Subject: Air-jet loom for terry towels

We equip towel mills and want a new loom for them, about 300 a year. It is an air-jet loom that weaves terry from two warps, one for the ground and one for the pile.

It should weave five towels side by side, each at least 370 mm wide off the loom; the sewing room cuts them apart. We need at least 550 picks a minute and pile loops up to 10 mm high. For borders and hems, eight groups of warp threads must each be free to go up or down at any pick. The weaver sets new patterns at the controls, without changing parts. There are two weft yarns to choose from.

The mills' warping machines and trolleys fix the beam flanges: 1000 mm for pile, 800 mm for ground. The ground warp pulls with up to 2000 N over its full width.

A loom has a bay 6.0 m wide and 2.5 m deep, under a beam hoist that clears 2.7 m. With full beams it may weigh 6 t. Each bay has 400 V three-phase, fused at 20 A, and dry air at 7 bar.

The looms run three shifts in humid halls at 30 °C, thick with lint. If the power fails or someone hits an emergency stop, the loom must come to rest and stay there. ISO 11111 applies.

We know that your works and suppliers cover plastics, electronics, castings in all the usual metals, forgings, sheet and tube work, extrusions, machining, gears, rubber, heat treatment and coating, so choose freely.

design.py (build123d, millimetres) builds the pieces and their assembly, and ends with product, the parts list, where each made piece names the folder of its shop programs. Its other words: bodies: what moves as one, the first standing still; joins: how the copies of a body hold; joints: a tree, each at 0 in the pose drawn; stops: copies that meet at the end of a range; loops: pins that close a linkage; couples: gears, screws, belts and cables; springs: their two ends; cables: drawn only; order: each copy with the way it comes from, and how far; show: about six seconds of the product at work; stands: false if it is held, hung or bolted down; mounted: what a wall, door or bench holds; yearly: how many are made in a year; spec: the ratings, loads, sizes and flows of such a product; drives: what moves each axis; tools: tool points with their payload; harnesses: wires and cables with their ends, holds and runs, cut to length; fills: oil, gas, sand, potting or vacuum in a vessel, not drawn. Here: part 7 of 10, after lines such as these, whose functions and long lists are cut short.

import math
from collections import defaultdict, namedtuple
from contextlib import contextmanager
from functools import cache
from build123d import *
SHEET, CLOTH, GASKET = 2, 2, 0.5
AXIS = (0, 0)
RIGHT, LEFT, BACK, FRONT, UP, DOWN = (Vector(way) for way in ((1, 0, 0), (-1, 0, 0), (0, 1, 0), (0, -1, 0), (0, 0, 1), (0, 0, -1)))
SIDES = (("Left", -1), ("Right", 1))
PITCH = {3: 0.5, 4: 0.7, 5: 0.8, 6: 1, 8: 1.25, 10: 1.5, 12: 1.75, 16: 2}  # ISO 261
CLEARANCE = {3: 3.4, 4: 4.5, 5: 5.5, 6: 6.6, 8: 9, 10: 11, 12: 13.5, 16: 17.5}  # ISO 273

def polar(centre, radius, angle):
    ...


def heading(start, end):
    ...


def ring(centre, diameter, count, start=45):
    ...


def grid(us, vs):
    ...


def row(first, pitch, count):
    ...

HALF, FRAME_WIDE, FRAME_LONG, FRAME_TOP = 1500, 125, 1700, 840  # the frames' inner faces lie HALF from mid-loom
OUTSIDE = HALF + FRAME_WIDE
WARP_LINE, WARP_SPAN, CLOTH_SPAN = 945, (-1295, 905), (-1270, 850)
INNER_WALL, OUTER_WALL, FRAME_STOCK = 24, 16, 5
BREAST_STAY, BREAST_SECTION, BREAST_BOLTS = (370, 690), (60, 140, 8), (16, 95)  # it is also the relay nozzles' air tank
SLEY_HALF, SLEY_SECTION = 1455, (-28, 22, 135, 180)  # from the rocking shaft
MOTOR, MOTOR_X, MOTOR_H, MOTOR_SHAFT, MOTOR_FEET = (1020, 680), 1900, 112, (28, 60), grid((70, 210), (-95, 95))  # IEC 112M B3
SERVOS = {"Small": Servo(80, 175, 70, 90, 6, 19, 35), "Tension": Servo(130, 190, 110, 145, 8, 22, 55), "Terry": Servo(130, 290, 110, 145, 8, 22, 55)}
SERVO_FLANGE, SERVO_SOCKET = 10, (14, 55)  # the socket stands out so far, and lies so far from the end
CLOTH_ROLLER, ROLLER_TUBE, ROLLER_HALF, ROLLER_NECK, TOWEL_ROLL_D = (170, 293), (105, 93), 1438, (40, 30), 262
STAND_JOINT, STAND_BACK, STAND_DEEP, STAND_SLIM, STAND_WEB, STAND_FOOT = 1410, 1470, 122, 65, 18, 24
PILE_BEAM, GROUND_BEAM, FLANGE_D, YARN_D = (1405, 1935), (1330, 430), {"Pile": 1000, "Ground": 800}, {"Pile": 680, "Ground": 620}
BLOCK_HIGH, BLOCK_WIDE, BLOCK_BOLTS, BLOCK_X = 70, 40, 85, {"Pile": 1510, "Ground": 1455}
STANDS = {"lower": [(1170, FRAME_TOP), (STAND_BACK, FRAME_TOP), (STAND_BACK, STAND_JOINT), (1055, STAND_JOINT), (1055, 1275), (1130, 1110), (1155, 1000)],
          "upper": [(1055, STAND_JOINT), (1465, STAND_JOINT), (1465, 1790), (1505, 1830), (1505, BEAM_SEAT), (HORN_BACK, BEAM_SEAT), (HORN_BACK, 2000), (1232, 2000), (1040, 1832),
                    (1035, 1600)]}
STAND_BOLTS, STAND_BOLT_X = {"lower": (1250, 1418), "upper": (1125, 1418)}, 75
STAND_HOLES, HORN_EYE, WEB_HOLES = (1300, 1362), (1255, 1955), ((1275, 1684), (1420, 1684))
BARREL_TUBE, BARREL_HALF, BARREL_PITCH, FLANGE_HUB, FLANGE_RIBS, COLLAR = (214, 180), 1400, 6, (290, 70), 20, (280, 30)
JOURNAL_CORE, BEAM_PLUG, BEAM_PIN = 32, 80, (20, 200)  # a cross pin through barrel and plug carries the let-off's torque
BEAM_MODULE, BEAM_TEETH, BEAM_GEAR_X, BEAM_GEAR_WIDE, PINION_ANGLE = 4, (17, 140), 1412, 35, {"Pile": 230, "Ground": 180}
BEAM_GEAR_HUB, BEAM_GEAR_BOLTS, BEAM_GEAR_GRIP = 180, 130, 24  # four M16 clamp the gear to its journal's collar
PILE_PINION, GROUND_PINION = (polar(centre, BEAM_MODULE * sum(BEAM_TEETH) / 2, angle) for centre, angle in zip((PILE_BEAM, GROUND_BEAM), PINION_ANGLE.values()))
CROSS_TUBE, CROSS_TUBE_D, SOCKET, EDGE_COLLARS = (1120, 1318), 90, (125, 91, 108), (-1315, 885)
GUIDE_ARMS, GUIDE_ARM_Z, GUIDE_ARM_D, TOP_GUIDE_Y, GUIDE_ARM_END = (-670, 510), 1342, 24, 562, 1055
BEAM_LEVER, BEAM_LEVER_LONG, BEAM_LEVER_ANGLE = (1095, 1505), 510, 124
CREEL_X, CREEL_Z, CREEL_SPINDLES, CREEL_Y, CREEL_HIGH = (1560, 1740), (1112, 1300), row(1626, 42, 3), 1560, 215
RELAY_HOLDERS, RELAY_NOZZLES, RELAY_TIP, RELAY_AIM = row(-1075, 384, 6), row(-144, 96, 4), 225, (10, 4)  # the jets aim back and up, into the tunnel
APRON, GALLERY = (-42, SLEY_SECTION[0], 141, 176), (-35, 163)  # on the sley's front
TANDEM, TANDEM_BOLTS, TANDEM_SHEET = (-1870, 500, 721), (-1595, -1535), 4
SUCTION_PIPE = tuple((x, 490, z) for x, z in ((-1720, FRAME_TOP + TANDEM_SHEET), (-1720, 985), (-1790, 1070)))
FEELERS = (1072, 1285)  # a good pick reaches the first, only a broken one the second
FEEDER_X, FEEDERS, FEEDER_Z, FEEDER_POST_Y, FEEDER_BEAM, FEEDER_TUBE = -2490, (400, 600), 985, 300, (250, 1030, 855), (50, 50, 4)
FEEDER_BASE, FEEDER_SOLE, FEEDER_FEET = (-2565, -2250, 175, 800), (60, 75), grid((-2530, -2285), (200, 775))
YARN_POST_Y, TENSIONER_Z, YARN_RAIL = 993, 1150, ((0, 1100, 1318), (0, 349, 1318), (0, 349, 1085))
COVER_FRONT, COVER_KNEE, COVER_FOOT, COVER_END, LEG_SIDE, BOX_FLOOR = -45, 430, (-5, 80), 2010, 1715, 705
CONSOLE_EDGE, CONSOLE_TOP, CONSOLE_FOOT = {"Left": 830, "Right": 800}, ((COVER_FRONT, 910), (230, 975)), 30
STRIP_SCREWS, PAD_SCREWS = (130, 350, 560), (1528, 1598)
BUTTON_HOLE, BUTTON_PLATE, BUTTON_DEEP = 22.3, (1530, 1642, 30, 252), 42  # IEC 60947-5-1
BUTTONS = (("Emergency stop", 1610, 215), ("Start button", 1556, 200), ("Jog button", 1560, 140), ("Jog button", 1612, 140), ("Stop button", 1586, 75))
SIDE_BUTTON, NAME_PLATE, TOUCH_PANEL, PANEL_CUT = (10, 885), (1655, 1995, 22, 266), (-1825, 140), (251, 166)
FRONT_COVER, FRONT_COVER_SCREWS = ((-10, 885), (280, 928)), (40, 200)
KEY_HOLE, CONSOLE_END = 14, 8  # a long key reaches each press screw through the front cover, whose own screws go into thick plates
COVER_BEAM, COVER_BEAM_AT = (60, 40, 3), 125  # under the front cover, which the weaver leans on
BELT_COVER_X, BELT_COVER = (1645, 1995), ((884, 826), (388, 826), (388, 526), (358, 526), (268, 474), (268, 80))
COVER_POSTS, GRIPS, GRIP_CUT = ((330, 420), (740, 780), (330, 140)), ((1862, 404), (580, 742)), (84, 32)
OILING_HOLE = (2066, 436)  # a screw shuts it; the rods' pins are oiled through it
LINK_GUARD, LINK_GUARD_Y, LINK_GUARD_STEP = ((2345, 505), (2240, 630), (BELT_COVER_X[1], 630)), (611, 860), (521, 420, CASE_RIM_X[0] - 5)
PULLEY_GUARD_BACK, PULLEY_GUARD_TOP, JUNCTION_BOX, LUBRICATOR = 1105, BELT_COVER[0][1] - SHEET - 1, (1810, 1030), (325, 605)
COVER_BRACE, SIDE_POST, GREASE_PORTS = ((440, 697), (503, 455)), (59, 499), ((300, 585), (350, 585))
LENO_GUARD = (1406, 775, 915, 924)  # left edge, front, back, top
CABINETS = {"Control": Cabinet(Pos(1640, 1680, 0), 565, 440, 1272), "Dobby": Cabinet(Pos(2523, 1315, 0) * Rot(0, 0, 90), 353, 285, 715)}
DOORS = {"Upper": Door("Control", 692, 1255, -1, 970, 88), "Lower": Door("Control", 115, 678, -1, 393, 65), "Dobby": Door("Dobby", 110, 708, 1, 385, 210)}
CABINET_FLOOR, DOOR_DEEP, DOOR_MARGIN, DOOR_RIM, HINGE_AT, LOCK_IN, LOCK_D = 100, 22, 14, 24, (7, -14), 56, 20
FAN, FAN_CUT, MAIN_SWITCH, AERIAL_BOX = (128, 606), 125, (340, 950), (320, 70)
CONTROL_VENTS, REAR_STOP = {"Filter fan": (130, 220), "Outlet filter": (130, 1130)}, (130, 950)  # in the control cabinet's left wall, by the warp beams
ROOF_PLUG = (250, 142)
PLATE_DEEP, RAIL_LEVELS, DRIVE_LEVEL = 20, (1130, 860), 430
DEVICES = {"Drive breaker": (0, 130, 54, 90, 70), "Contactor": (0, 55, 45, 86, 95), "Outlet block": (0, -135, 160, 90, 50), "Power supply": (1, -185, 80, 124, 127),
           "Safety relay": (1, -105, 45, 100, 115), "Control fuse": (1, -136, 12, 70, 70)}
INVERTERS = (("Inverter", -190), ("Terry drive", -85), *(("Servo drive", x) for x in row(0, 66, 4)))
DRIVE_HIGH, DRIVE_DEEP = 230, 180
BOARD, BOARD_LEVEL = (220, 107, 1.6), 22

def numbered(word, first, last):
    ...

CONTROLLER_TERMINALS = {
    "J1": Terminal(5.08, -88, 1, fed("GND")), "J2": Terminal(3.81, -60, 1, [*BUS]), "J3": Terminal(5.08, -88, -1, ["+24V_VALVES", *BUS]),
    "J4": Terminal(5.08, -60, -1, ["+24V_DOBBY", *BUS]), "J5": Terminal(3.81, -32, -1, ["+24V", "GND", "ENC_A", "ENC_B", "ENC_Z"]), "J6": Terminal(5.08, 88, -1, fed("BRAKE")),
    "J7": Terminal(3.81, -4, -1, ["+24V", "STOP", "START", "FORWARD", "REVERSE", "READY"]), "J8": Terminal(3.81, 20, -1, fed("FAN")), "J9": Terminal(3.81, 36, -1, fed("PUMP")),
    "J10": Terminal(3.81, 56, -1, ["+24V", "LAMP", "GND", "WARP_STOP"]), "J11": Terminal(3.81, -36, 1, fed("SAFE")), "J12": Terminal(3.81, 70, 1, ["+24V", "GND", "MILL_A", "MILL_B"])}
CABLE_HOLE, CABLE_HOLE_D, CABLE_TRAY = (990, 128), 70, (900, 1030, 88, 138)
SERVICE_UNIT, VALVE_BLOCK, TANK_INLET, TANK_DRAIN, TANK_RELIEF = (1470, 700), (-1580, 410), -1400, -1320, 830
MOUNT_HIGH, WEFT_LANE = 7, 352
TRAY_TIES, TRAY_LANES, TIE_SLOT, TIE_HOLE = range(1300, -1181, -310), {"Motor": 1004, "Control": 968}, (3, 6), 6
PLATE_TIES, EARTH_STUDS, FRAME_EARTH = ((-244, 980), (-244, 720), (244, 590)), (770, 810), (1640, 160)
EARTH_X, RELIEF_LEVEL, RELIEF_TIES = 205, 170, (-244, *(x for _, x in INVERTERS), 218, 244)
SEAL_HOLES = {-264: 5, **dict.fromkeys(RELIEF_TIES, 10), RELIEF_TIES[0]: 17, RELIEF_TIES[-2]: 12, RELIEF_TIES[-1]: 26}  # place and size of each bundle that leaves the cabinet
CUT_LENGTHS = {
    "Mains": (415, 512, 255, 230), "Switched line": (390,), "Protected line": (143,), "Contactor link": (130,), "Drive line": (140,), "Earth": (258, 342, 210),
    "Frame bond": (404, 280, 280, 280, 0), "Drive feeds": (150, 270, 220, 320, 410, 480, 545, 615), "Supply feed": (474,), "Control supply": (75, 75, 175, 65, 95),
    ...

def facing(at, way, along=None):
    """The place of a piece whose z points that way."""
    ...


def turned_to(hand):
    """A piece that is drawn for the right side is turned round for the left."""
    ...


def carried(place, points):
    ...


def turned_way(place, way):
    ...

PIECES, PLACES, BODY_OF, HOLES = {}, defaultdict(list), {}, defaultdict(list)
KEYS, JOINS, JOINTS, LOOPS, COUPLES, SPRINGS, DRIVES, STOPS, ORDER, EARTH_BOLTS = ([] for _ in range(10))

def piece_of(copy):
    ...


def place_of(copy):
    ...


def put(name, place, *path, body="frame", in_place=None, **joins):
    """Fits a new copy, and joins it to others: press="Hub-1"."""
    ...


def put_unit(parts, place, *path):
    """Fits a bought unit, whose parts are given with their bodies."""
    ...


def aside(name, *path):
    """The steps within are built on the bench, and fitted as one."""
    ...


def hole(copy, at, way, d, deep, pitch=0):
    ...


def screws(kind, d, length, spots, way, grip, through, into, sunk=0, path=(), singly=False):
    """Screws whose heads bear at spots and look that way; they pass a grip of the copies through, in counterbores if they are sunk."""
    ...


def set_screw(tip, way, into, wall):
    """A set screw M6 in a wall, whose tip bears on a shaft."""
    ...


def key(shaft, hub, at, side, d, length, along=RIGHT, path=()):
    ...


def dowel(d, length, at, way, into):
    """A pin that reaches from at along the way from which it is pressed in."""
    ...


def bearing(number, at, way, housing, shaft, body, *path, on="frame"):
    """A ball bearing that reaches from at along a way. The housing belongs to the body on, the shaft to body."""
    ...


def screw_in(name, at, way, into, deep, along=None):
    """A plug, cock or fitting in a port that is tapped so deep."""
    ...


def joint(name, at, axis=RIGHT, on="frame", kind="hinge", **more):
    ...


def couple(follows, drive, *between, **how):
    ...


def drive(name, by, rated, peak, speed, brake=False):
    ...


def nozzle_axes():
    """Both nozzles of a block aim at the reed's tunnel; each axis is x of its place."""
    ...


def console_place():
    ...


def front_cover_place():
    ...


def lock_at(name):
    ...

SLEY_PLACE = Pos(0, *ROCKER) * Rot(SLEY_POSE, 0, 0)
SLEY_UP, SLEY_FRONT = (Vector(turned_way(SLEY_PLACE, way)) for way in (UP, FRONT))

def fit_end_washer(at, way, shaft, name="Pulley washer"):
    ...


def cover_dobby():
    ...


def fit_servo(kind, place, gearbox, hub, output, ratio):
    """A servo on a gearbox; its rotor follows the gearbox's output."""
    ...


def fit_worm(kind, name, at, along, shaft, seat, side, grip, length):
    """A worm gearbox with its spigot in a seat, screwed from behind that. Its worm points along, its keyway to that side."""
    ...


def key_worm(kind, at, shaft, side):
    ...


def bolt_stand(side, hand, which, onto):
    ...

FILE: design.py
def fit_stands():
    (y, z), top = CROSS_TUBE, CROSS_TUBE[1] + CROSS_TUBE_D / 2
    with aside("cross tube", UP * 400):
        put("Cross tube", (0, y, z))
        for x, collar, (_, hand) in zip(GUIDE_ARMS, EDGE_COLLARS, SIDES):
            set_screw((x, y, top), UP, put("Guide clamp", (x, y, z), RIGHT * hand * 1100), 16)
            put("Edge collar", (collar + 24, y, z), RIGHT * hand * 1100)
            set_screw((hand * (HALF - 45), y, top), UP, put("Tube socket", Pos(hand * HALF, y, z) * turned_to(hand), RIGHT * hand * 1100), 18)
            arm = put("Guide arm", (x, TOP_GUIDE_Y - 6, GUIDE_ARM_Z), FRONT * 60, press=f"Guide clamp-{1 + (hand > 0)}")
            put("Top guide", (x, TOP_GUIDE_Y, GUIDE_ARM_Z), FRONT * 40, press=arm)
    for number, (side, hand) in enumerate(SIDES, 1):
        spots = [(hand * (HALF - 83), *spot) for spot in ring(CROSS_TUBE, SOCKET[2], 3, 30)]
        screws("Cap screw", 8, 95, spots, LEFT * hand, 83, f"Tube socket-{number}", f"{side} lower stand-1", sunk=8, singly=True)
        for each in ORDER[-len(spots):]:
            each["aside"] = {f"Edge collar-{number}": (-hand * 60, 0, 0)}
        set_screw((EDGE_COLLARS[number - 1] + 12, y, top), UP, f"Edge collar-{number}", 12)
        upper = put(f"{side} upper stand", (hand * HALF, 0, 0), UP * 100)
        bolt_stand(side, hand, "upper", f"{side} lower stand-1")
        for level in STAND_HOLES:
            hole(f"{side} lower stand-1", (hand * (HALF + STAND_BOLT_X), STANDS["upper"][0][0] - 8, level), FRONT, 12, 28)
        for spot, d in ((HORN_EYE, 24), *((spot, 18) for spot in WEB_HOLES if hand > 0)):
            hole(upper, (hand * HALF, *spot), LEFT * hand, d, STAND_WEB + 1)
    place = Pos(HALF, *BEAM_LEVER) * Rot(BEAM_LEVER_ANGLE, 0, 0)
    screws("Cap screw", 8, 20, carried(place, [(-10, along, 0) for along in (0, 45)]), LEFT, 10, put("Beam lever", place, UP * 600), upper)
    with aside("creel", BACK * 300):
        creel = put("Selvedge creel", (0, 0, 0))
        for x in CREEL_SPINDLES:
            screws("Cap screw", 6, 16, [(x, CREEL_Y, CREEL_Z[1] - 4)], DOWN, 4, creel, put("Creel spindle", (x, CREEL_Y, CREEL_Z[1]), UP * 40))
            put("Creel bobbin", (x, CREEL_Y, CREEL_Z[1]), UP * 230)
        rail = put("Creel rail", (CREEL_SPINDLES[0], CREEL_Y, CREEL_Z[1] + CREEL_HIGH), UP * 20)
        for number, x in enumerate(CREEL_SPINDLES, 1):
            screws("Cap screw", 6, 16, [(x, CREEL_Y, CREEL_Z[1] + CREEL_HIGH + 8)], UP, 8, rail, f"Creel spindle-{number}")
    screws("Cap screw", 6, 16, [(CREEL_X[0] + 25, STAND_BACK + 4, level) for level in (CREEL_Z[0] + 25, CREEL_Z[1] - 40)], BACK, 4, creel, "Right lower stand-1")


def fit_beam(which, centre, pinion_at, worm, along, holder, rated, speed, *path):
    """A let-off drive, and its beam with gear and bearing blocks."""
    name, turn = which.lower(), Rot(PINION_ANGLE[which], 0, 0)
    body, place, side = f"{name} pinion", Pos(-HALF, *pinion_at) * turn, turned_way(turn, BACK)
    bearing(6206, place.position, LEFT, holder, f"Let-off shaft-{len(PLACES['Let-off shaft']) + 1}", body, RIGHT * 40)
    shaft = put("Let-off shaft", place, LEFT * 230, body=body)
    key_worm(worm, (-OUTSIDE, *pinion_at), shaft, side)
    motor = fit_servo("Small", *fit_worm(worm, name, (-OUTSIDE, *pinion_at), along, shaft, holder, side, FRAME_WIDE - 9, 130))
    key(shaft, shaft.replace("shaft", "pinion"), (55 - HALF, *pinion_at), side, 30, 40, path=[RIGHT * 80])
    pinion = put("Let-off pinion", place, RIGHT * 100, body=body, press=shaft)
    fit_end_washer((-BEAM_GEAR_X, *pinion_at), RIGHT, shaft)
    screws("Button screw", 6, 12, carried(place, [(SHEET, 70, way * 55) for way in (-1, 1)]), RIGHT, SHEET, put("Gear guard", place, RIGHT * 120), holder, path=[RIGHT * 120])
    joint(body, place.position)
    body = f"{name} beam"
    with aside(body, *path):
        barrel, blocks = put("Beam barrel", Pos(0, *centre) * turn, body=body), []
        for x, (_, hand) in zip(WARP_SPAN, SIDES):
            out, pose = RIGHT * hand, Pos(0, *centre) * turn * turned_to(hand)
            neck = put(f"{which} journal", pose * Pos(BARREL_HALF, 0, 0), out * 100, body=body, press=barrel)
            dowel(*BEAM_PIN, carried(pose, [(BARREL_HALF - BEAM_PLUG / 2, 0, -BEAM_PIN[1] / 2)])[0], turned_way(pose, UP), neck)
            put(f"{which} flange", pose * Pos(abs(x), 0, 0), out * 800, body=body)
            put("Flange collar", pose * Pos(abs(x) + FLANGE_HUB[1], 0, 0), out * 800, body=body)
            if hand < 0:
                gear = put("Beam gear", pose * Pos(BEAM_GEAR_X + BEAM_GEAR_WIDE / 2, 0, 0), out * 300, body=body, press=neck)
                spots = carried(pose, [(BEAM_GEAR_X + BEAM_GEAR_GRIP, *spot) for spot in ring(AXIS, BEAM_GEAR_BOLTS, 4)])
                screws("Hex bolt", 16, 45, spots, out, BEAM_GEAR_GRIP, gear, neck, sunk=BEAM_GEAR_WIDE - BEAM_GEAR_GRIP)
            bearing(6212, (hand * (BLOCK_X[which] + 9), *centre), out, f"Beam block-{len(PLACES['Beam block']) + 1}", neck, body, out * 200)
            blocks.append(put("Beam block", Pos(hand * BLOCK_X[which], *centre) * turned_to(hand), out * 200))
    for copy, (side, hand) in zip(blocks, SIDES):
        spots = [(hand * (BLOCK_X[which] + BLOCK_WIDE / 2), centre[0] + way * BLOCK_BOLTS, centre[1] - BLOCK_HIGH + 20) for way in (-1, 1)]
        screws("Cap screw", 12, 40, spots, UP, 20, copy, f"{side} upper stand-1" if which == "Pile" else f"Beam saddle-{1 + (hand > 0)}", sunk=11, path=[UP * 130, BACK * 600])
    joint(body, (0, *centre))
    couple(f"{name} pinion", body, pinion, gear, ratio=-BEAM_TEETH[1] / BEAM_TEETH[0])
    drive(body, motor, rated, 2 * rated, speed, brake=True)


def fit_beams():
    (y, z), away = GROUND_BEAM, Vector(0, *polar(AXIS, -40, PINION_ANGLE["Pile"]))
    for side, hand in SIDES:
        saddle = put("Beam saddle", Pos(hand * HALF, y, z) * turned_to(hand), BACK * 600)
        screws("Cap screw", 12, 40, [(hand * (HALF - 22), y + u, z - BLOCK_HIGH - 32) for u in (-55, 0, 55)], LEFT * hand, 22, saddle, f"{side} frame-1", sunk=28)
    fit_beam("Ground", GROUND_BEAM, GROUND_PINION, "Large", DOWN, "Left frame-1", 935, 21, BACK * 900)
    fit_beam("Pile", PILE_BEAM, PILE_PINION, "Pile", UP, "Left upper stand-1", 435, 72, away, UP * 600)


# ================================================================ Assembly: weft, warp and cloth
def screw_apron(copy, place, xs, onto):
    screws("Cap screw", 5, 30, carried(place, [(x, APRON[0], APRON[2] + 10) for x in xs]), turned_way(place, FRONT), APRON[1] - APRON[0], copy, onto)


def fit_nozzles(name, place, onto, *path):
    body, up = BODY_OF[onto], Vector(turned_way(place, UP))
    with aside(name, *path):
        holder = put("Nozzle block", place, body=body)
        for axis in nozzle_axes():
            along = Vector(turned_way(place * axis, RIGHT))
            put("Nozzle tube", place * axis, along * -140, body=body, press=holder)
            put("Nozzle needle", place * axis, along * -50, body=body, press=holder)
            screw_in("Hose elbow", carried(place * axis, [(17, 0, 14)])[0], up, holder, 10, LEFT)
    screw_apron(holder, place, (10, 30), onto)


def fit_weft_nozzles():
    for x in RELAY_HOLDERS:
        place = SLEY_PLACE * Pos(x, 0, 0)
        with aside(f"relay holder at {x}", SLEY_UP * 200):
            holder = put("Relay holder", place, body="sley")
            for u in RELAY_NOZZLES:
                put("Relay nozzle", place * Pos(u, GALLERY[0], 0) * Rot(0, 0, RELAY_AIM[0]), SLEY_UP * 20, body="sley", press=holder)
            screw_in("Hose elbow", carried(place, [(RELAY_NOZZLES[0] - 14, *GALLERY)])[0], LEFT, holder, 9, -SLEY_UP)
        screw_apron(holder, place, (-70, 70), "Sley-1")
    for x in FEELERS:
        place = SLEY_PLACE * Pos(x, 0, 0)
        screw_apron(put("Weft feeler", place, SLEY_UP * 200, body="sley"), place, (-6, 6), "Sley-1")
    fit_nozzles("main nozzles", SLEY_PLACE * Pos(-SLEY_HALF, 0, 0), "Sley-1", SLEY_UP * 50, LEFT * 40, SLEY_UP * 200)
    with aside("tandem bracket", UP * 300):
        bracket = put("Tandem bracket", (0, 0, 0))
        put("Suction pipe", SUCTION_PIPE[0], UP * 60, weld=bracket)
    screws("Cap screw", 8, 20, [(x, TANDEM[1] + 20, FRAME_TOP + TANDEM_SHEET) for x in TANDEM_BOLTS], UP, TANDEM_SHEET, bracket, "Left frame-1")
    fit_nozzles("tandem nozzles", Pos(*TANDEM), bracket, FRONT * 100, UP * 200)
    screw_in("Hose elbow", (*SUCTION_PIPE[0][:2], FRAME_TOP), DOWN, bracket, TANDEM_SHEET, FRONT)


def fit_feeders():
    under = FEEDER_BEAM[2] - FEEDER_TUBE[1] / 2
    with aside("feeder stand", LEFT * 500):
        base = put("Feeder base", (0, 0, 0))
        beam = put("Feeder beam", (FEEDER_X, 0, FEEDER_BEAM[2]), UP * 40, weld=put("Feeder post", (FEEDER_X, FEEDER_POST_Y, 0), UP * 40, weld=base))
        for spot in FEEDER_FEET:
            screw_in("Levelling foot", (*spot, FEEDER_SOLE[0]), DOWN, base, 15)
        for number, y in enumerate(FEEDERS, 1):
            body = f"feeder {number}"
            parts = put_unit({"Feeder body": "frame", "Feeder rotor": body, "Feeder top": "frame"}, (FEEDER_X, y, FEEDER_Z), UP * 40)
            hole(beam, (FEEDER_X, y, under), DOWN, CLEARANCE[8], FEEDER_TUBE[1])
            hole(parts[0], (FEEDER_X, y, under + FEEDER_TUBE[1]), DOWN, 8, 16, PITCH[8])
            put("Star knob", facing((FEEDER_X, y, under), DOWN), DOWN * 70)
            joint(body, (FEEDER_X, y, FEEDER_Z))
            drive(body, parts[:2], 0.37, 1.1, 31200)
        post = put("Yarn post", (FEEDER_X, YARN_POST_Y, 0), UP * 40)
        screws("Hex bolt", 12, 80, [(FEEDER_X, YARN_POST_Y, under)], DOWN, FEEDER_TUBE[1], beam, post)
        with aside("yarn rail", FRONT * 150):
            rail, place = put("Yarn rail", (FEEDER_X, 0, 0)), Pos(FEEDER_X, YARN_RAIL[2][1], TENSIONER_Z)
            tensioner = put("Yarn tensioner", place, DOWN * 100, clamp=rail)
            screws("Button screw", 5, 10, carried(place, [(-25, 50, 0)]), LEFT, 3, put("Balloon disc", place, LEFT * 40), tensioner)
        set_screw((FEEDER_X, YARN_POST_Y, YARN_RAIL[0][2] + 7), UP, post, 17)


def thread_up():
    """The warps and the cloth."""
    for which, centre in (("Ground", GROUND_BEAM), ("Pile", PILE_BEAM)):
        put(f"{which} yarn", (0, *centre), body=f"{which.lower()} beam", in_place="wound")
        put(f"{which} warp", (0, 0, 0), in_place="threaded")
    put("Fell cloth", (0, 0, 0), body="cloth table", in_place="threaded")
    put("Towel cloth", (0, 0, 0), in_place="threaded")
    put("Towel roll", (0, *CLOTH_ROLLER), body="cloth roller", in_place="wound")


# ================================================================ Assembly: covers and cabinets
CABINET_WALL = CABINETS["Control"].place * facing((CABINETS["Control"].wide / 2, CABINETS["Control"].deep - SHEET - PLATE_DEEP, 0), FRONT)


def fit_box(name, place, high, onto, *path, d=5, round_by=()):
    """A case with two lugs; round_by is the way of its screws where there is no room before it."""
    out = Vector(turned_way(place, UP))
    copy = put(name, place, *path or [out * 60])
    screws("Button screw", d, 2 * d, carried(place, [(0, way * (high / 2 + 10), 3) for way in (-1, 1)]), out, 3, copy, onto, path=round_by)
    return copy


def clip_in(name, place, onto, deep=BUTTON_DEEP + 10):
    return put(name, place, Vector(turned_way(place, UP)) * deep, body=BODY_OF[onto], clamp=onto)


def fit_board(name, place, rail):
    with aside(f"board on {rail}", Vector(turned_way(place, UP)) * 60):
        carrier = put("Board carrier", place, clamp=rail)
        put(name, place * Pos(0, 0, BOARD_LEVEL), Vector(turned_way(place, RIGHT)) * (BOARD[0] + 10), clamp=carrier)


def fit_driver_board(place, onto):
    fit_board("Driver board", place, put("Short rail", place, Vector(turned_way(place, UP)) * 30, weld=onto))


def fit_belt_cover():
    face, seat = BELT_COVER_X[1], MOTOR[1] - MOTOR_H + SHEET
    guard = put("Pulley guard", (0, 0, 0), UP * 300)
    screws("Button screw", 6, 12, [(x, PULLEY_GUARD_BACK + 17, seat) for x in (1690, 1850)], UP, SHEET, guard, "Motor bracket-1")
    fit_box("Junction box", facing((*JUNCTION_BOX, PULLEY_GUARD_TOP), UP, BACK), 80, guard)
    for spot in (*COVER_POSTS, SIDE_POST):
        hole("Right frame-1", (OUTSIDE, *spot), RIGHT, 12, OUTER_WALL + 4)
    put("Side post", (OUTSIDE, *SIDE_POST), RIGHT * 30, press="Right frame-1")
    posts = [put("Cover post", (OUTSIDE, *spot), RIGHT * 30, press="Right frame-1") for spot in COVER_POSTS]
    with aside("belt cover", UP * 800):
        side = put("Belt cover side", (face, 0, 0))
        screws("Button screw", 6, 12, [(face, *spot) for spot in COVER_BRACE], RIGHT, SHEET, side, put("Cover brace", (face - SHEET, 0, 0), LEFT * 40))
        cover = put("Belt cover", (0, 0, 0), LEFT * 40, weld=side)
        for name in ("Shaft cover", "Link guard front", "Link guard back"):
            put(name, (0, 0, 0), RIGHT * 40, weld=side)
        put("Link guard", (0, 0, 0), UP * 40, weld=(side, "Link guard front-1", "Link guard back-1"))
        screws("Button screw", 5, 10, [(OILING_HOLE[0], LINK_GUARD_Y[0], OILING_HOLE[1])], FRONT, 0, [], "Link guard front-1")
        for place, onto in ((facing((GRIPS[0][0], BELT_COVER[-1][0], GRIPS[0][1]), FRONT), cover), (facing((face, *GRIPS[1]), RIGHT), side)):
            out = Vector(turned_way(place, UP))
            screws("Button screw", 5, 10, carried(place, [(way * 52, 0, 3) for way in (-1, 1)]), out, 3, put("Cover grip", place, out * 30), onto)
    for post, spot in zip(posts, COVER_POSTS):
        screws("Button screw", 6, 12, [(face, *spot)], RIGHT, SHEET, side, post)


def fit_front_cover(side, hand):
    with aside(f"{side} front cover", FRONT * 500):
        cover = put(f"{side} front cover", (0, 0, 0))
        strip = put("Cover strip", (hand * (HALF - SHEET / 2), 0, 0), BACK * 100, weld=cover)
        cheek = put(f"{side} cover side", (LEG_SIDE if hand > 0 else -COVER_END, 0, 0), BACK * 100, weld=cover)
        if hand < 0:
            fit_driver_board(facing((SHEET - COVER_END, 120, 620), RIGHT, UP), cheek)
        else:
            clip_in("Start button", facing((COVER_END, *SIDE_BUTTON), RIGHT), put("Console cheek", (COVER_END, 0, 0), RIGHT * 40, weld=cover))
            place = Pos(0, *COVER_FOOT) * Rot(heading((COVER_FRONT, COVER_KNEE), COVER_FOOT), 0, 0) * Pos(0, -105, 0)
            screws("Button screw", 6, 12, carried(place, grid(PAD_SCREWS, [0])), turned_way(place, DOWN), SHEET, cover, put("Cover pad", place, BACK * 100))
            for spot in (LUBRICATOR, *GREASE_PORTS, CLOTH_ROLLER):
                hole(cheek, (LEG_SIDE, *spot), RIGHT, 16, SHEET)
            fit_box("Lubricator", facing((LEG_SIDE, *LUBRICATOR), RIGHT), 70, cheek)
    screws("Button screw", 6, 12, [(hand * (HALF - SHEET), 12, z) for z in STRIP_SCREWS], LEFT * hand, SHEET, strip, f"{side} frame-1")
    if hand > 0:
        screws("Button screw", 6, 12, [(LEG_SIDE, *SIDE_POST)], RIGHT, SHEET, cheek, "Side post-1")


def fit_console(side, hand):
    with aside(f"{side} console", UP * 250):
        desk, top = put(f"{side} console", (0, 0, 0)), console_place()
        put("Console end", (hand * (HALF + CONSOLE_END / 2), 0, 0), LEFT * hand * 40, weld=desk)
        put("Button plate", top * Pos(0, 0, 0.5) * Rot(0, 90 - 90 * hand, 0), UP * 20, glue=desk)
        for name, x, v in BUTTONS:
            if name == "Emergency stop":
                put("Stop collar", top * Pos(hand * x, v, 1), UP * 20)
            clip_in(name, top * Pos(hand * x, v, 1), desk)
        if hand < 0:
            put("Nozzle cover", (0, 0, 0), BACK * 40, weld=desk)
            housing, screen = put_unit({"Touch panel housing": "frame", "Touch panel screen": "frame"}, top * Pos(*TOUCH_PANEL), Vector(turned_way(top, UP)) * 60)
            JOINS.extend([[housing, desk, "clamp"], [screen, housing, "glue"]])
        else:
            put("Name plate", top, UP * 20, glue=desk)
    screws("Button screw", 6, 12, [(hand * (HALF + x), CONSOLE_TOP[1][0] + 17, FRAME_TOP + SHEET) for x in (25, 100)], UP, SHEET, desk, f"{side} frame-1")


def fit_covers():
    spots = [(HALF + 23, y, FRAME_TOP + SHEET) for y in (LENO_GUARD[1] + 25, LENO_GUARD[2] - 30)]
    screws("Button screw", 6, 12, spots, UP, SHEET, put("Leno guard", (0, 0, 0), UP * 140), "Right frame-1")
    cover_dobby()
    fit_belt_cover()
    for side in SIDES:
        fit_front_cover(*side)
    for side in SIDES:
        fit_console(*side)
    place = front_cover_place()
    with aside("front cover", UP * 200):
        left = put("Front cover left half", place)
        right = put("Front cover right half", place, RIGHT * 40, weld=left)
        put("Cover beam", place * Pos(0, -COVER_BEAM_AT, SHEET + COVER_BEAM[1] / 2), DOWN * 60, weld=(left, right))
    for number, (cover, hand) in enumerate(((left, -1), (right, 1)), 1):
        spots = carried(place, [(hand * (HALF - SHEET), -v, 17) for v in FRONT_COVER_SCREWS])
        screws("Button screw", 6, 12, spots, LEFT * hand, SHEET, cover, f"Console end-{number}")


def fit_door(name, front):
    (which, low, high, hinged, _, swing), body, bolt = DOORS[name], f"{name.lower()} door", f"{name.lower()} lock"
    place, wide, *_ = CABINETS[which]
    out, flip = Vector(turned_way(place, FRONT)), Rot(0, 90 + 90 * hinged, 0)
    hinges = [place * Pos(wide / 2 + hinged * (wide / 2 - HINGE_AT[0]), HINGE_AT[1], z) * flip for z in (low + 80, high - 80)]
    lock = place * Pos(lock_at(name)[0], 0, lock_at(name)[1]) * flip
    with aside(body, out * 60):
        level = place * Pos(0, 0, low - min(its.low for its in DOORS.values() if its.cabinet == which))
        door = put(f"{which} door", level, body=body)
        put(f"{which} door seal", level, -out * 40, body=body, glue=door)
        put("Door lock", lock, out * 40, body=body, clamp=door)
    for hinge in hinges:
        leaves = put_unit({"Hinge pin leaf": "frame", "Hinge eye leaf": body}, hinge, out * 40)
        JOINS.extend([leaf, onto, "weld"] for leaf, onto in zip(leaves, (front, door)))
    tongue = put("Lock tongue", lock, -out * 40, body=bolt)
    screws("Button screw", 6, 12, carried(lock, [(0, -DOOR_DEEP - 5.05, 0)]), out, 0, [], tongue)
    joint(bolt, lock.position, out, body, holds_by=[tongue, front])
    joint(body, hinges[0].position, UP * hinged, range=(0, swing), after={bolt: 90})


def fit_switchgear(shell):
    (place, wide, *_), wall = CABINETS["Control"], CABINET_WALL
    with aside("mounting plate", FRONT * 500):
        plate, rails = put("Mounting plate", wall, weld=shell), []
        bar = put("Earth bar", wall, BACK * 40, weld=plate)
    EARTH_BOLTS.extend(screws("Cap screw", 6, 16, carried(wall, [(EARTH_X, level, 0) for level in EARTH_STUDS]), FRONT, SHEET, plate, bar))
    put("Cable seal", place * Pos(0, 0, CABINET_FLOOR + SHEET), FRONT * 500, glue="Control cabinet floor-1")
    for name, spot in CONTROL_VENTS.items():
        clip_in(name, place * facing((0, *spot), LEFT), shell, 70)
    stop = place * facing((0, *REAR_STOP), LEFT)
    hole(shell, stop.position, LEFT, BUTTON_HOLE, SHEET)
    put("Stop collar", stop, LEFT * 20)
    clip_in("Emergency stop", stop, shell)
    for level in RAIL_LEVELS:
        rails.append(put("Long rail", wall * Pos(0, level), FRONT * 60))
        screws("Button screw", 5, 10, carried(wall, [(x, level, 1) for x in (-220, 220)]), FRONT, 1, rails[-1], plate)
    for name, (rail, x, broad, *_) in DEVICES.items():
        for along in row(x, -broad - 15, 1 + (name == "Contactor")):
            clip_in(name, wall * Pos(along, RAIL_LEVELS[rail]), rails[rail])
    fit_board("Controller board", wall * Pos(60, RAIL_LEVELS[1]), rails[1])
    for name, x in INVERTERS:
        fit_box(name, wall * Pos(x, DRIVE_LEVEL), DRIVE_HIGH, plate)
    switch = place * facing((wide, *MAIN_SWITCH), RIGHT)
    hole(shell, switch.position, RIGHT, BUTTON_HOLE, SHEET)
    hole(put("Isolator", switch, LEFT * 20, FRONT * 400), switch.position + LEFT * SHEET, RIGHT, 22, 16, 1)
    put("Main switch", switch, RIGHT * 30)


def fit_cabinet(which):
    place, wide, deep, high = CABINETS[which]
    with aside(f"{which} cabinet", RIGHT * 700):
        shell = put(f"{which} cabinet", place)
        put(f"{which} cabinet floor", place, DOWN * 120, weld=shell)
        if which == "Control":
            fit_switchgear(shell)
        else:
            fit_driver_board(place * facing((wide / 2, deep - SHEET, 400), FRONT), shell)
            clip_in("Filter fan", place * facing((0, *FAN), LEFT), shell, 70)
        front = put(f"{which} cabinet front", place, Vector(turned_way(place, FRONT)) * 40, weld=shell)
        for name in (name for name, door in DOORS.items() if door.cabinet == which):
            fit_door(name, front)
        with aside(f"{which} cabinet roof", UP * 40):
            roof, seat = put(f"{which} cabinet roof", place * Pos(0, 0, high), weld=(shell, front)), place * Pos(*AERIAL_BOX, high)
            if which == "Control":
                hole(roof, seat.position, UP, 20, SHEET)
                screws("Button screw", 5, 10, carried(seat, [(x, 0, -SHEET) for x in (-70, 70)]), DOWN, SHEET, roof, put("Aerial box", seat, UP * 40))
            else:
                hole(roof, carried(place, [(*ROOF_PLUG, high)])[0], UP, 40, SHEET)
                clip_in("Roof plug", place * Pos(*ROOF_PLUG, high), roof)


def fit_services():
    channel = put("Cable tray", (0, 0, 0), BACK * 900)
    screws("Button screw", 6, 12, [(x, CABLE_TRAY[0] + SHEET, CABLE_TRAY[3] - 10) for x in (-1200, 0, 1200)], BACK, SHEET, channel, "Rear stay-2", path=[UP * 30, BACK * 900])
    fit_box("Air service unit", facing((-OUTSIDE, *SERVICE_UNIT), LEFT, UP), 200, "Left frame-1", d=6)
    fit_box("Valve block", facing((*VALVE_BLOCK, FRAME_TOP), UP), 72, "Left frame-1")
    screw_in("Hose fitting", (TANK_INLET, BREAST_STAY[0], BREAST_STAY[1] - BREAST_SECTION[1] / 2), DOWN, "Breast stay-1", BREAST_SECTION[2])


# ================================================================ Wiring: ends, holds and harnesses
HARNESSES = []
PHASES = {"L1": "brown", "L2": "black", "L3": "grey", "PE": "green-yellow"}
OIL_ELBOWS = 6  # the first elbows are those of the dobby and the lever shafts
FUSED = ("+24V_FUSED", "GND")
CORE_COLOURS = ("brown", "blue", "white", "green", "yellow", "grey")
CONTROLLER, DOBBY_DRIVER, WEFT_DRIVER = "Controller board-1", "Driver board-1", "Driver board-2"
PLATE_X, PLATE_Y = CABINET_WALL.position.X, CABINET_WALL.position.Y
PANEL_STEP, COVER_STEP = "Main switch-1", "@Left front cover"  # wired before the cabinet's front, and before the consoles, go on


def end(copy, by, at, out, **more):
    return {"on": copy, "by": by, "at": tuple(at), "out": tuple(out), **{word: tuple(value) if isinstance(value, Vector) else value for word, value in more.items()}}


def terminals(board, *refs, **more):
    return {ref: {"board": board, "ref": ref, "keyed": "coding keys", **more} for ref in refs}


def clamps(copy, out, along=0, deep=23, pitch=10, by="ferrule"):
    """A row of terminals in the top or bottom of a device on the mounting plate."""
    high = DEVICES[piece_of(copy)][3] if piece_of(copy) in DEVICES else DRIVE_HIGH
    return end(copy, by, carried(place_of(copy), [(along, out.Z * high / 2, deep)])[0], out, row=RIGHT, pitch=pitch)


def ahead(its, far):
    return tuple(Vector(its["at"]) + Vector(its["out"]) * far)


def fork(at, along):
    return {"at": tuple(at), "along": tuple(along)}


def tie(copy, at, along):
    return {"tie": copy, **fork(at, along)}


def pad(copy, at, along, **more):
    """A self-adhesive tie base."""
    return {"by": "glue", "on": copy, **fork(at, along), **more}


def mount(onto, at, way, along, bundle):
    """The mounts go in with the cable tray, ahead of all covers."""
    copy = screw_in("Cable mount", at, way, onto, OUTER_WALL, along)
    ORDER.insert([each.get("put") for each in ORDER].index(["Cable tray-1"]), ORDER.pop())
    return tie(copy, Vector(at) + way * (MOUNT_HIGH + bundle / 2), along)


def frame_mount(hand, y, z, along, bundle):
    return mount(f"{SIDES[hand > 0][0]} frame-1", (hand * OUTSIDE, y, z), RIGHT * hand, along, bundle)

def plate_tie(x, bundle, level=RELIEF_LEVEL):
    return tie("Mounting plate-1", (x, PLATE_Y - bundle / 2, level), DOWN)


def in_seal(hold):
    """Where a bundle passes the cabinet's floor, plumb under its tie."""
    return (*hold["at"][:2], CABINET_FLOOR)


def wall_pads(y, levels, bundle):
    """On the inside of the control cabinet's left wall."""
    return {f"wall {number}": pad("Control cabinet-1", (CABINETS["Control"].place.position.X + SHEET + bundle / 2, y, z), DOWN) for number, z in enumerate(levels, 1)}


def tray_ties(lane, bundle):
    return {f"tray {number}": tie("Cable tray-1", (x, TRAY_LANES[lane], CABLE_TRAY[2] + SHEET + bundle / 2), LEFT) for number, x in enumerate(TRAY_TIES, 1)}


def in_cable_holes(lane, *spots):
    return [(x, TRAY_LANES[lane], CABLE_HOLE[1] - 6) for x in spots]


def across_loom(lane):
    """Along the tray, and out of the left frame."""
    return [*numbered("tray ", 1, len(TRAY_TIES)), *in_cable_holes(lane, -HALF, -OUTSIDE - 10)]


def cable(kind, d, first, second, nets=(), amps=0.1, pin=1):
    """Its cores go from that pin onward at the first end; one without nets is bought ready-made."""
    cores = [[net, str(pin + k), str(1 + k), PHASES.get(net[-2:], CORE_COLOURS[k]), amps] for k, net in enumerate(nets)]
    return {"kind": kind, "d": d, "from": first, "to": second, **({"cores": cores} if cores else {"amps": amps})}


def board_cable(kind, d, table, ref, to, amps=0.1, pin=1):
    return cable(kind, d, ref, to, table[ref].nets[pin - 1:][:int(kind.partition("x")[0])], amps, pin)


def phases(net, first, second, size, amps, count=3):
    return [[f"{net} {core}" if core != "PE" else core, f"{first}.{pin}", f"{second}.{pin}", f"{size} mm2 600 V {colour}", amps * (core != "PE")]
            for pin, (core, colour) in enumerate(PHASES.items(), 1)][:count]


def signal(net, first, second, amps=0.1, size=0.5):
    return [net, first, second, f"{size} mm2 {'white' if net == 'GND' else 'blue'}", amps]


def harness(name, ends, runs, holds=None, cables=(), wires=(), **more):
    """Each stretch from an end or hold to the next takes its length from the cut list."""
    lengths, laid = iter(CUT_LENGTHS.get(name) or CUT_LENGTHS.get(name.rstrip(" 0123456789"), ())), []
    for run in runs:
        run = run if isinstance(run, dict) else {"via": run}
        laid.append({**run, "via": [each for stop in run["via"][:-1] for each in ([stop, next(lengths, 0)] if isinstance(stop, str) else [stop])] + run["via"][-1:]})
    HARNESSES.append({"name": name, "ends": ends, "holds": holds or {}, "runs": laid, "cables": list(cables), "wires": list(wires), **more})


def dressed(*via):
    return {"via": list(via), "dressed": True}


def sleeved(*via):
    return {"via": list(via), "cover": "sleeve"}


def laced(*via):
    return {"via": list(via), "cover": "ties"}


def hose(name, d, first, second, *via, after=None, **holds):
    harness(name, {"inlet": first, "outlet": second}, [["inlet", *via, "outlet"]], holds, [{"kind": "PU hose", "d": d, "from": "inlet", "to": "outlet"}], **({"after": after} if after else {}))


def button_end(copy):
    place = place_of(copy)
    return end(copy, "screw", carried(place, [(0, 0, -BUTTON_DEEP)])[0], turned_way(place, DOWN), row=turned_way(place, RIGHT), pitch=4)


# ================================================================ Wiring: control cabinet
def wire_mains():
    plate, (y, z) = "Mounting plate-1", FRAME_EARTH
    x, middle, level = place_of("Isolator-1").position + LEFT * 33
    bond, = screws("Cap screw", 6, 16, [(OUTSIDE, y, z)], RIGHT, 0, [], "Right frame-1")
    inlet, outlet = (end("Isolator-1", "ferrule", (x, middle, level + way.Z * 36), way, row=RIGHT, pitch=12) for way in (DOWN, UP))
    rings = [end(stud, "ring M6", place_of(stud).position, way, row=FRONT) for stud, way in zip(EARTH_BOLTS, (DOWN, RIGHT))]
    floor = plate_tie(PLATE_X + RELIEF_TIES[-2], 12)
    harness("Mains", {"mill": {"by": "open", "at": (x + 120, PLATE_Y - 220, 8), "out": tuple(LEFT)}, "strip": {"by": "strip", **fork((x, middle - 40, 660), UP)}, "switch": inlet, "earth": rings[0]},
            [["mill", (x + 25, PLATE_Y - 200, 12), (x - 28, PLATE_Y - 60, 35), in_seal(floor), "floor", (x - 20, middle + 55, 270), (x - 4, middle + 10, 400), "strip"], laced("strip", "switch"), ["strip", (x - 10, middle, 730), (x - 45, PLATE_Y - 30, 715), "earth"]],
            {"floor": floor}, [cable("4x4 cable", 11.5, "mill", "strip", ["Mains L1", "Mains L2", "Mains L3", "PE"], 17)],
            [*phases("Mains", "strip", "switch", 4, 17), ["PE", "strip.4", "earth.1", "4 mm2 green-yellow"]], after=PANEL_STEP)
    for name, first, second in (("Switched line", outlet, clamps("Drive breaker-1", UP)), ("Protected line", clamps("Drive breaker-1", DOWN), clamps("Contactor-1", DOWN)),
                                ("Contactor link", clamps("Contactor-1", UP), clamps("Contactor-2", UP)), ("Drive line", clamps("Contactor-2", DOWN), clamps("Outlet block-1", DOWN, 62))):
        turn = ahead(second, 45)
        harness(name, {"a": first, "b": second}, [dressed("a", (*first["at"][:2], turn[2]), turn, "b")], wires=phases(name, "a", "b", 4, 17), after="Safety relay-1" if first["on"] != "Isolator-1" else PANEL_STEP)
    bar = clamps("Outlet block-1", UP, 62)
    harness("Earth", {"stud": rings[1], "bar": bar},
            [dressed("stud", (x, PLATE_Y - 3, EARTH_STUDS[1]), "edge", (x, PLATE_Y - 3, 1228), "top", (bar["at"][0] + 40, PLATE_Y - 3, 1228), (*bar["at"][:2], 1228), "bar")],
            {"edge": pad(plate, (x, PLATE_Y - 3, 1040), UP), "top": pad(plate, (PLATE_X + 90, PLATE_Y - 3, 1228), LEFT)}, wires=[["PE", "stud.1", "bar.1", "6 mm2 green-yellow"]], after=PANEL_STEP)
    bar, side = clamps("Outlet block-1", UP, 40), CABINETS["Control"].place.position.X + SHEET + 3
    pads, slot = wall_pads(middle - 40, row(1100, -280, 4), 6), (PLATE_X + min(SEAL_HOLES), PLATE_Y - 2.5)
    harness("Frame bond", {"bar": bar, "frame": end(bond, "ring M6", (OUTSIDE, y, z), DOWN, row=RIGHT, after=bond)},
            [dressed("bar", ahead(bar, 70), (side, middle - 40, 1245), *pads, (side, middle - 40, 230), (side + 4, PLATE_Y - 4, 175), (*slot, 135), (*slot, 20), (side + 40, y + 50, 20), (side + 30, y, 20),
                     (OUTSIDE + 4, y, 60), "frame")], pads, wires=[["PE", "bar.1", "frame.1", "6 mm2 green-yellow"]], after=PANEL_STEP)


def wire_cabinet():
    drives = [copy for copy in BODY_OF if piece_of(copy) in dict(INVERTERS)]
    feeds = {copy: clamps(copy, UP, deep=60, pitch=7.5) for copy in drives}
    wires = [[net, f"block.{4 * number + pin}", *rest] for number, (copy, amps) in enumerate(zip(drives, (8.5, 6, 3, 1.5, 1.5, 1.5)))
             for pin, (net, _, *rest) in enumerate(phases(copy, "block", copy, 2.5 if amps > 5 else 1.5, amps, 4), 1)]
    ties = {name: plate_tie(PLATE_X + x, 22, z) for name, (x, z) in zip(("upper", "lower"), PLATE_TIES)}
    harness("Drive feeds", {"block": clamps("Outlet block-1", DOWN, -20, pitch=4.5), **feeds},
            [laced("block", "upper", "lower"), *(laced("lower", (PLATE_X - 235, PLATE_Y - 30, 640), ahead(feed, 65), copy) for copy, feed in feeds.items())], ties, wires=wires, after=PANEL_STEP)
    first, second = clamps("Drive breaker-1", DOWN, deep=44), clamps("Power supply-1", UP, -15, 60, 7.5)
    harness("Supply feed", {"a": first, "b": second}, [dressed("a", ahead(first, 85), ahead(second, 78), "b")], wires=phases("Protected line", "a", "b", 2.5, 1), after=PANEL_STEP)
    ends = {"supply": clamps("Power supply-1", UP, 22, pitch=6), "relay": clamps("Safety relay-1", UP, pitch=5), **terminals(CONTROLLER, "J1", "J11")}
    harness("Control supply", ends, [["supply", ahead(ends["supply"], 45), "first", "second", (PLATE_X + 24, PLATE_Y - 28, 965), "J11"], ["first", "relay"], ["second", "J1"]],
            {"first": fork((PLATE_X - 135, PLATE_Y - 25, 968), RIGHT), "second": fork((PLATE_X - 65, PLATE_Y - 25, 968), RIGHT)},
            wires=[signal("+24V", "supply.1", "J1.1", 12, 2.5), signal("GND", "supply.2", "J1.2", 12, 2.5), signal("+24V", "J11.1", "relay.1"), signal("SAFE", "J11.2", "relay.2")], after=PANEL_STEP)
    for name, nets, first, second, amps, size in (("Fuse feed", ("+24V", "GND"), clamps("Power supply-1", DOWN, pitch=6), clamps("Control fuse-1", DOWN, pitch=6), 0.85, 4),
                                                  ("Relay feed", FUSED, clamps("Safety relay-1", UP, deep=46, pitch=6), clamps("Control fuse-1", UP, deep=46, pitch=6), 0.6, 0.5)):
        turn = ahead(first, 40)
        harness(name, {"a": first, "b": second}, [dressed("a", turn, (*second["at"][:2], turn[2]), "b")],
                wires=[signal(net, f"a.{pin}", f"b.{3 - pin}", amps, size) for pin, net in enumerate(nets, 1)], after=PANEL_STEP)
    first, pads = clamps("Control fuse-1", DOWN, deep=46, pitch=6), wall_pads(PLATE_Y - 180, row(700, -180, 3), 5)
    fan = end("Filter fan-1", "lead", place_of("Filter fan-1").position + Vector(30, FAN_CUT / 2, 20), BACK)
    harness("Cabinet fan", {"fuse": first, "fan": fan}, [["fuse", ahead(first, 40), (PLATE_X - 150, PLATE_Y - 130, 770), (PLATE_X - 240, PLATE_Y - 180, 760), *pads, ahead(fan, 35), "fan"]], pads,
            [cable("2x0.5 cable", 5, "fuse", "fan", FUSED, 0.25)], after=PANEL_STEP)
    first, second = clamps("Safety relay-1", DOWN, deep=30, pitch=5), button_end("Emergency stop-1")
    harness("Rear stop", {"relay": first, "stop": second}, [["relay", ahead(first, 70), (PLATE_X - 150, PLATE_Y - 100, 720), (PLATE_X - 170, PLATE_Y - 240, 820), ahead(second, 60), "stop"]],
            cables=[cable("4x0.5 cable", 5.8, "relay", "stop", numbered("Rear stop core ", 1, 4))], after=PANEL_STEP)
    for number, name in enumerate(("First coil", "Second coil"), 1):
        first, second = clamps("Safety relay-1", UP, 30 - 20 * number, 80, 5), clamps(f"Contactor-{number}", DOWN, deep=66, pitch=5)
        turn = ahead(first, 60 + 55 * (number - 1))
        harness(name, {"a": first, "b": second}, [dressed("a", turn, (*second["at"][:2], turn[2]), "b")], wires=[signal(f"K{number} A{pin}", f"a.{pin}", f"b.{pin}", 0.25) for pin in (1, 2)])
    contacts = clamps("Safety relay-1", UP, deep=63, pitch=5)  # both poles of the brake pass safety contacts
    harness("Brake feed", {**terminals(CONTROLLER, "J6"), "relay": contacts},
            [["J6", (PLATE_X + 150, PLATE_Y - 70, 745), (PLATE_X + 120, PLATE_Y - 170, 860), (PLATE_X - 40, PLATE_Y - 150, 1010), ahead(contacts, 85), "relay"]],
            cables=[board_cable("2x1 cable", 6, CONTROLLER_TERMINALS, "J6", "relay", 3.5)], after=PANEL_STEP)
    sockets = [end(copy, "RJ45", carried(place_of(copy), [(way * 12, 70 * (-1) ** (number + (way > 0)), DRIVE_DEEP)])[0], FRONT, row=RIGHT) for number, copy in enumerate(drives) for way in (-1, 1)]
    harness("Drive bus", {**terminals(CONTROLLER, "J2"), "drive": sockets[0]}, [["J2", (PLATE_X, PLATE_Y - 40, 955), (PLATE_X - 20, PLATE_Y - 140, 940), ahead(sockets[0], 110), "drive"]],
            cables=[board_cable("3x0.25 twisted cable", 4.5, CONTROLLER_TERMINALS, "J2", "drive")])
    for number, (first, second) in enumerate(zip(sockets[1::2], sockets[2::2]), 1):
        harness(f"Bus link {number}", {"a": first, "b": second}, [["a", ahead(first, 90), ahead(second, 90), "b"]], cables=[cable("Cat6 slim patch cable", 3.8, "a", "b")])
    radio = end("Aerial box-1", "lead", place_of("Aerial box-1").position, DOWN)
    harness("Radio", {**terminals(CONTROLLER, "J12"), "radio": radio}, [["J12", (PLATE_X + 135, PLATE_Y - 40, 965), (PLATE_X + 135, PLATE_Y - 160, 990), ahead(radio, 100), "radio"]],
            cables=[board_cable("4x0.25 twisted cable", 5, CONTROLLER_TERMINALS, "J12", "radio")])


# ================================================================ Wiring: loom
def servo_socket(copy, **more):
    size, place = SERVOS[copy.split()[0]], place_of(copy)
    return end(copy, "M23 8", carried(place, [(0, size.flange / 2 + SERVO_SOCKET[0], size.long - SERVO_SOCKET[1])])[0], turned_way(place, BACK), **more)


def feeder_socket(number, x, by):
    return end(f"Feeder body-{number}", by, (FEEDER_X + x, FEEDERS[number - 1], FEEDER_Z - 76 - 0.138 * x), DOWN)


def wire_motors():
    lane, post = TRAY_LANES["Motor"], FEEDER_POST_Y + FEEDER_TUBE[0] / 2 + 8
    servos = {"terry": ("Terry drive-1", servo_socket("Terry servo housing-1", exit=DOWN), 7), "tension": ("Servo drive-1", servo_socket("Tension servo housing-1", exit=DOWN), 4),
              "take-up": ("Servo drive-2", servo_socket("Small servo housing-1", exit=DOWN), 2), "ground": ("Servo drive-3", servo_socket("Small servo housing-2"), 2),
              "pile": ("Servo drive-4", servo_socket("Small servo housing-3", exit=DOWN), 2)}
    drives = {"Inverter-1": clamps("Inverter-1", DOWN, deep=43, pitch=7.5), **{copy: clamps(copy, DOWN, deep=43, pitch=5.08, by="pluggable 5.08 8") | {"fitted_in_place": True} for copy, _, _ in servos.values()}}
    ends = {**drives, **{name: socket for name, (_, socket, _) in servos.items()}, "block": clamps("Outlet block-1", UP, -45, pitch=5),
            "motor": end("Main motor housing-1", "screw", (MOTOR_X + 140, MOTOR[0] + 135, MOTOR[1] - 52), DOWN), **{f"feeder {number}": feeder_socket(number, -110, "M12 power 4") for number in (1, 2)}}
    holds = {**{f"under {copy}": plate_tie(its["at"][0], 10) for copy, its in drives.items()}, "under block": plate_tie(PLATE_X + RELIEF_TIES[0], 17), "plinth": fork((1850, 1720, 40), FRONT),
             "floor": fork((1850, 1400, 40), FRONT), "bracket": mount("Motor bracket-1", (MOTOR_X + 140, MOTOR[0] + 120, MOTOR[1] - MOTOR_H - 12), BACK, UP, 10), **tray_ties("Motor", 29),
             "left": fork((-1700, lane, 108), LEFT), "front": frame_mount(-1, 480, 70, FRONT, 10), "low": frame_mount(-1, 1187, 400, UP, 20), "high": frame_mount(-1, 1187, 780, UP, 20),
             "stand": mount("Left upper stand-1", (-HALF - STAND_DEEP, 1187, STAND_JOINT + 11), LEFT, UP, 10),
             **{name: tie("Feeder post-1", (FEEDER_X, post, z), UP) for name, z in (("post foot", 220), ("post head", 680))}}
    runs = [*([copy, f"under {copy}"] for copy in drives), *([name, in_seal(hold), (hold["at"][0], PLATE_Y - 60, 40), "plinth"] for name, hold in holds.items() if name.startswith("under")),
            ["block", ahead(ends["block"], 55), (PLATE_X - 266, PLATE_Y - 58, 1220), (PLATE_X - 266, PLATE_Y - 58, 400), "under block"],
            laced("plinth", "floor", (1800, 1110, 70), *in_cable_holes("Motor", OUTSIDE + 20, HALF), *across_loom("Motor"), "left"),
            ["floor", (1890, 1280, 90), (MOTOR_X + 120, 1170, 350), "bracket", "motor"],
            ["left", (-1900, lane, 95), (-1900, 953, 218), "ground"],
            ["left", (-1760, 950, 100), (-1720, 800, 80), (-1645, 600, 70), "front", (-1680, 300, 90), (-1790, 182, 208), "take-up"],
            ["left", (-1800, 1040, 115), (-1760, 1170, 190), (-1650, 1187, 290), "low", "high", "stand", (-1680, 1200, 1540), (-1765, 1253, 1660), "pile"],
            ["high", (-1680, 1170, 890), (-1900, 1020, 880), (-2000, 965, 930), "terry"], ["high", (-1680, 1200, 890), (-1820, 1340, 890), (-1900, 1400, 945), "tension"],
            laced("left", (-1950, 850, 60), (-2240, 560, 86), (FEEDER_X + 50, post + 45, 100), "post foot", "post head"),
            *(["post head", (FEEDER_X - 30, post + 10, 770), ahead(ends[name], 110), name] for name in numbered("feeder ", 1, 2))]
    harness("Motor cables", ends, runs, holds,
            [cable("4x1.5 screened cable", 8.5, "Inverter-1", "motor", ["Motor L1", "Motor L2", "Motor L3", "PE"], 8.2),
             *(cable("screened hybrid servo cable", 9, copy, name, amps=amps) for name, (copy, _, amps) in servos.items()),
             *(cable("4x1.5 cable", 8, "block", name, [f"{name} L1", f"{name} L2", f"{name} L3", "PE"], 0.6, 4 * k + 1) for k, name in enumerate(numbered("feeder ", 1, 2)))])
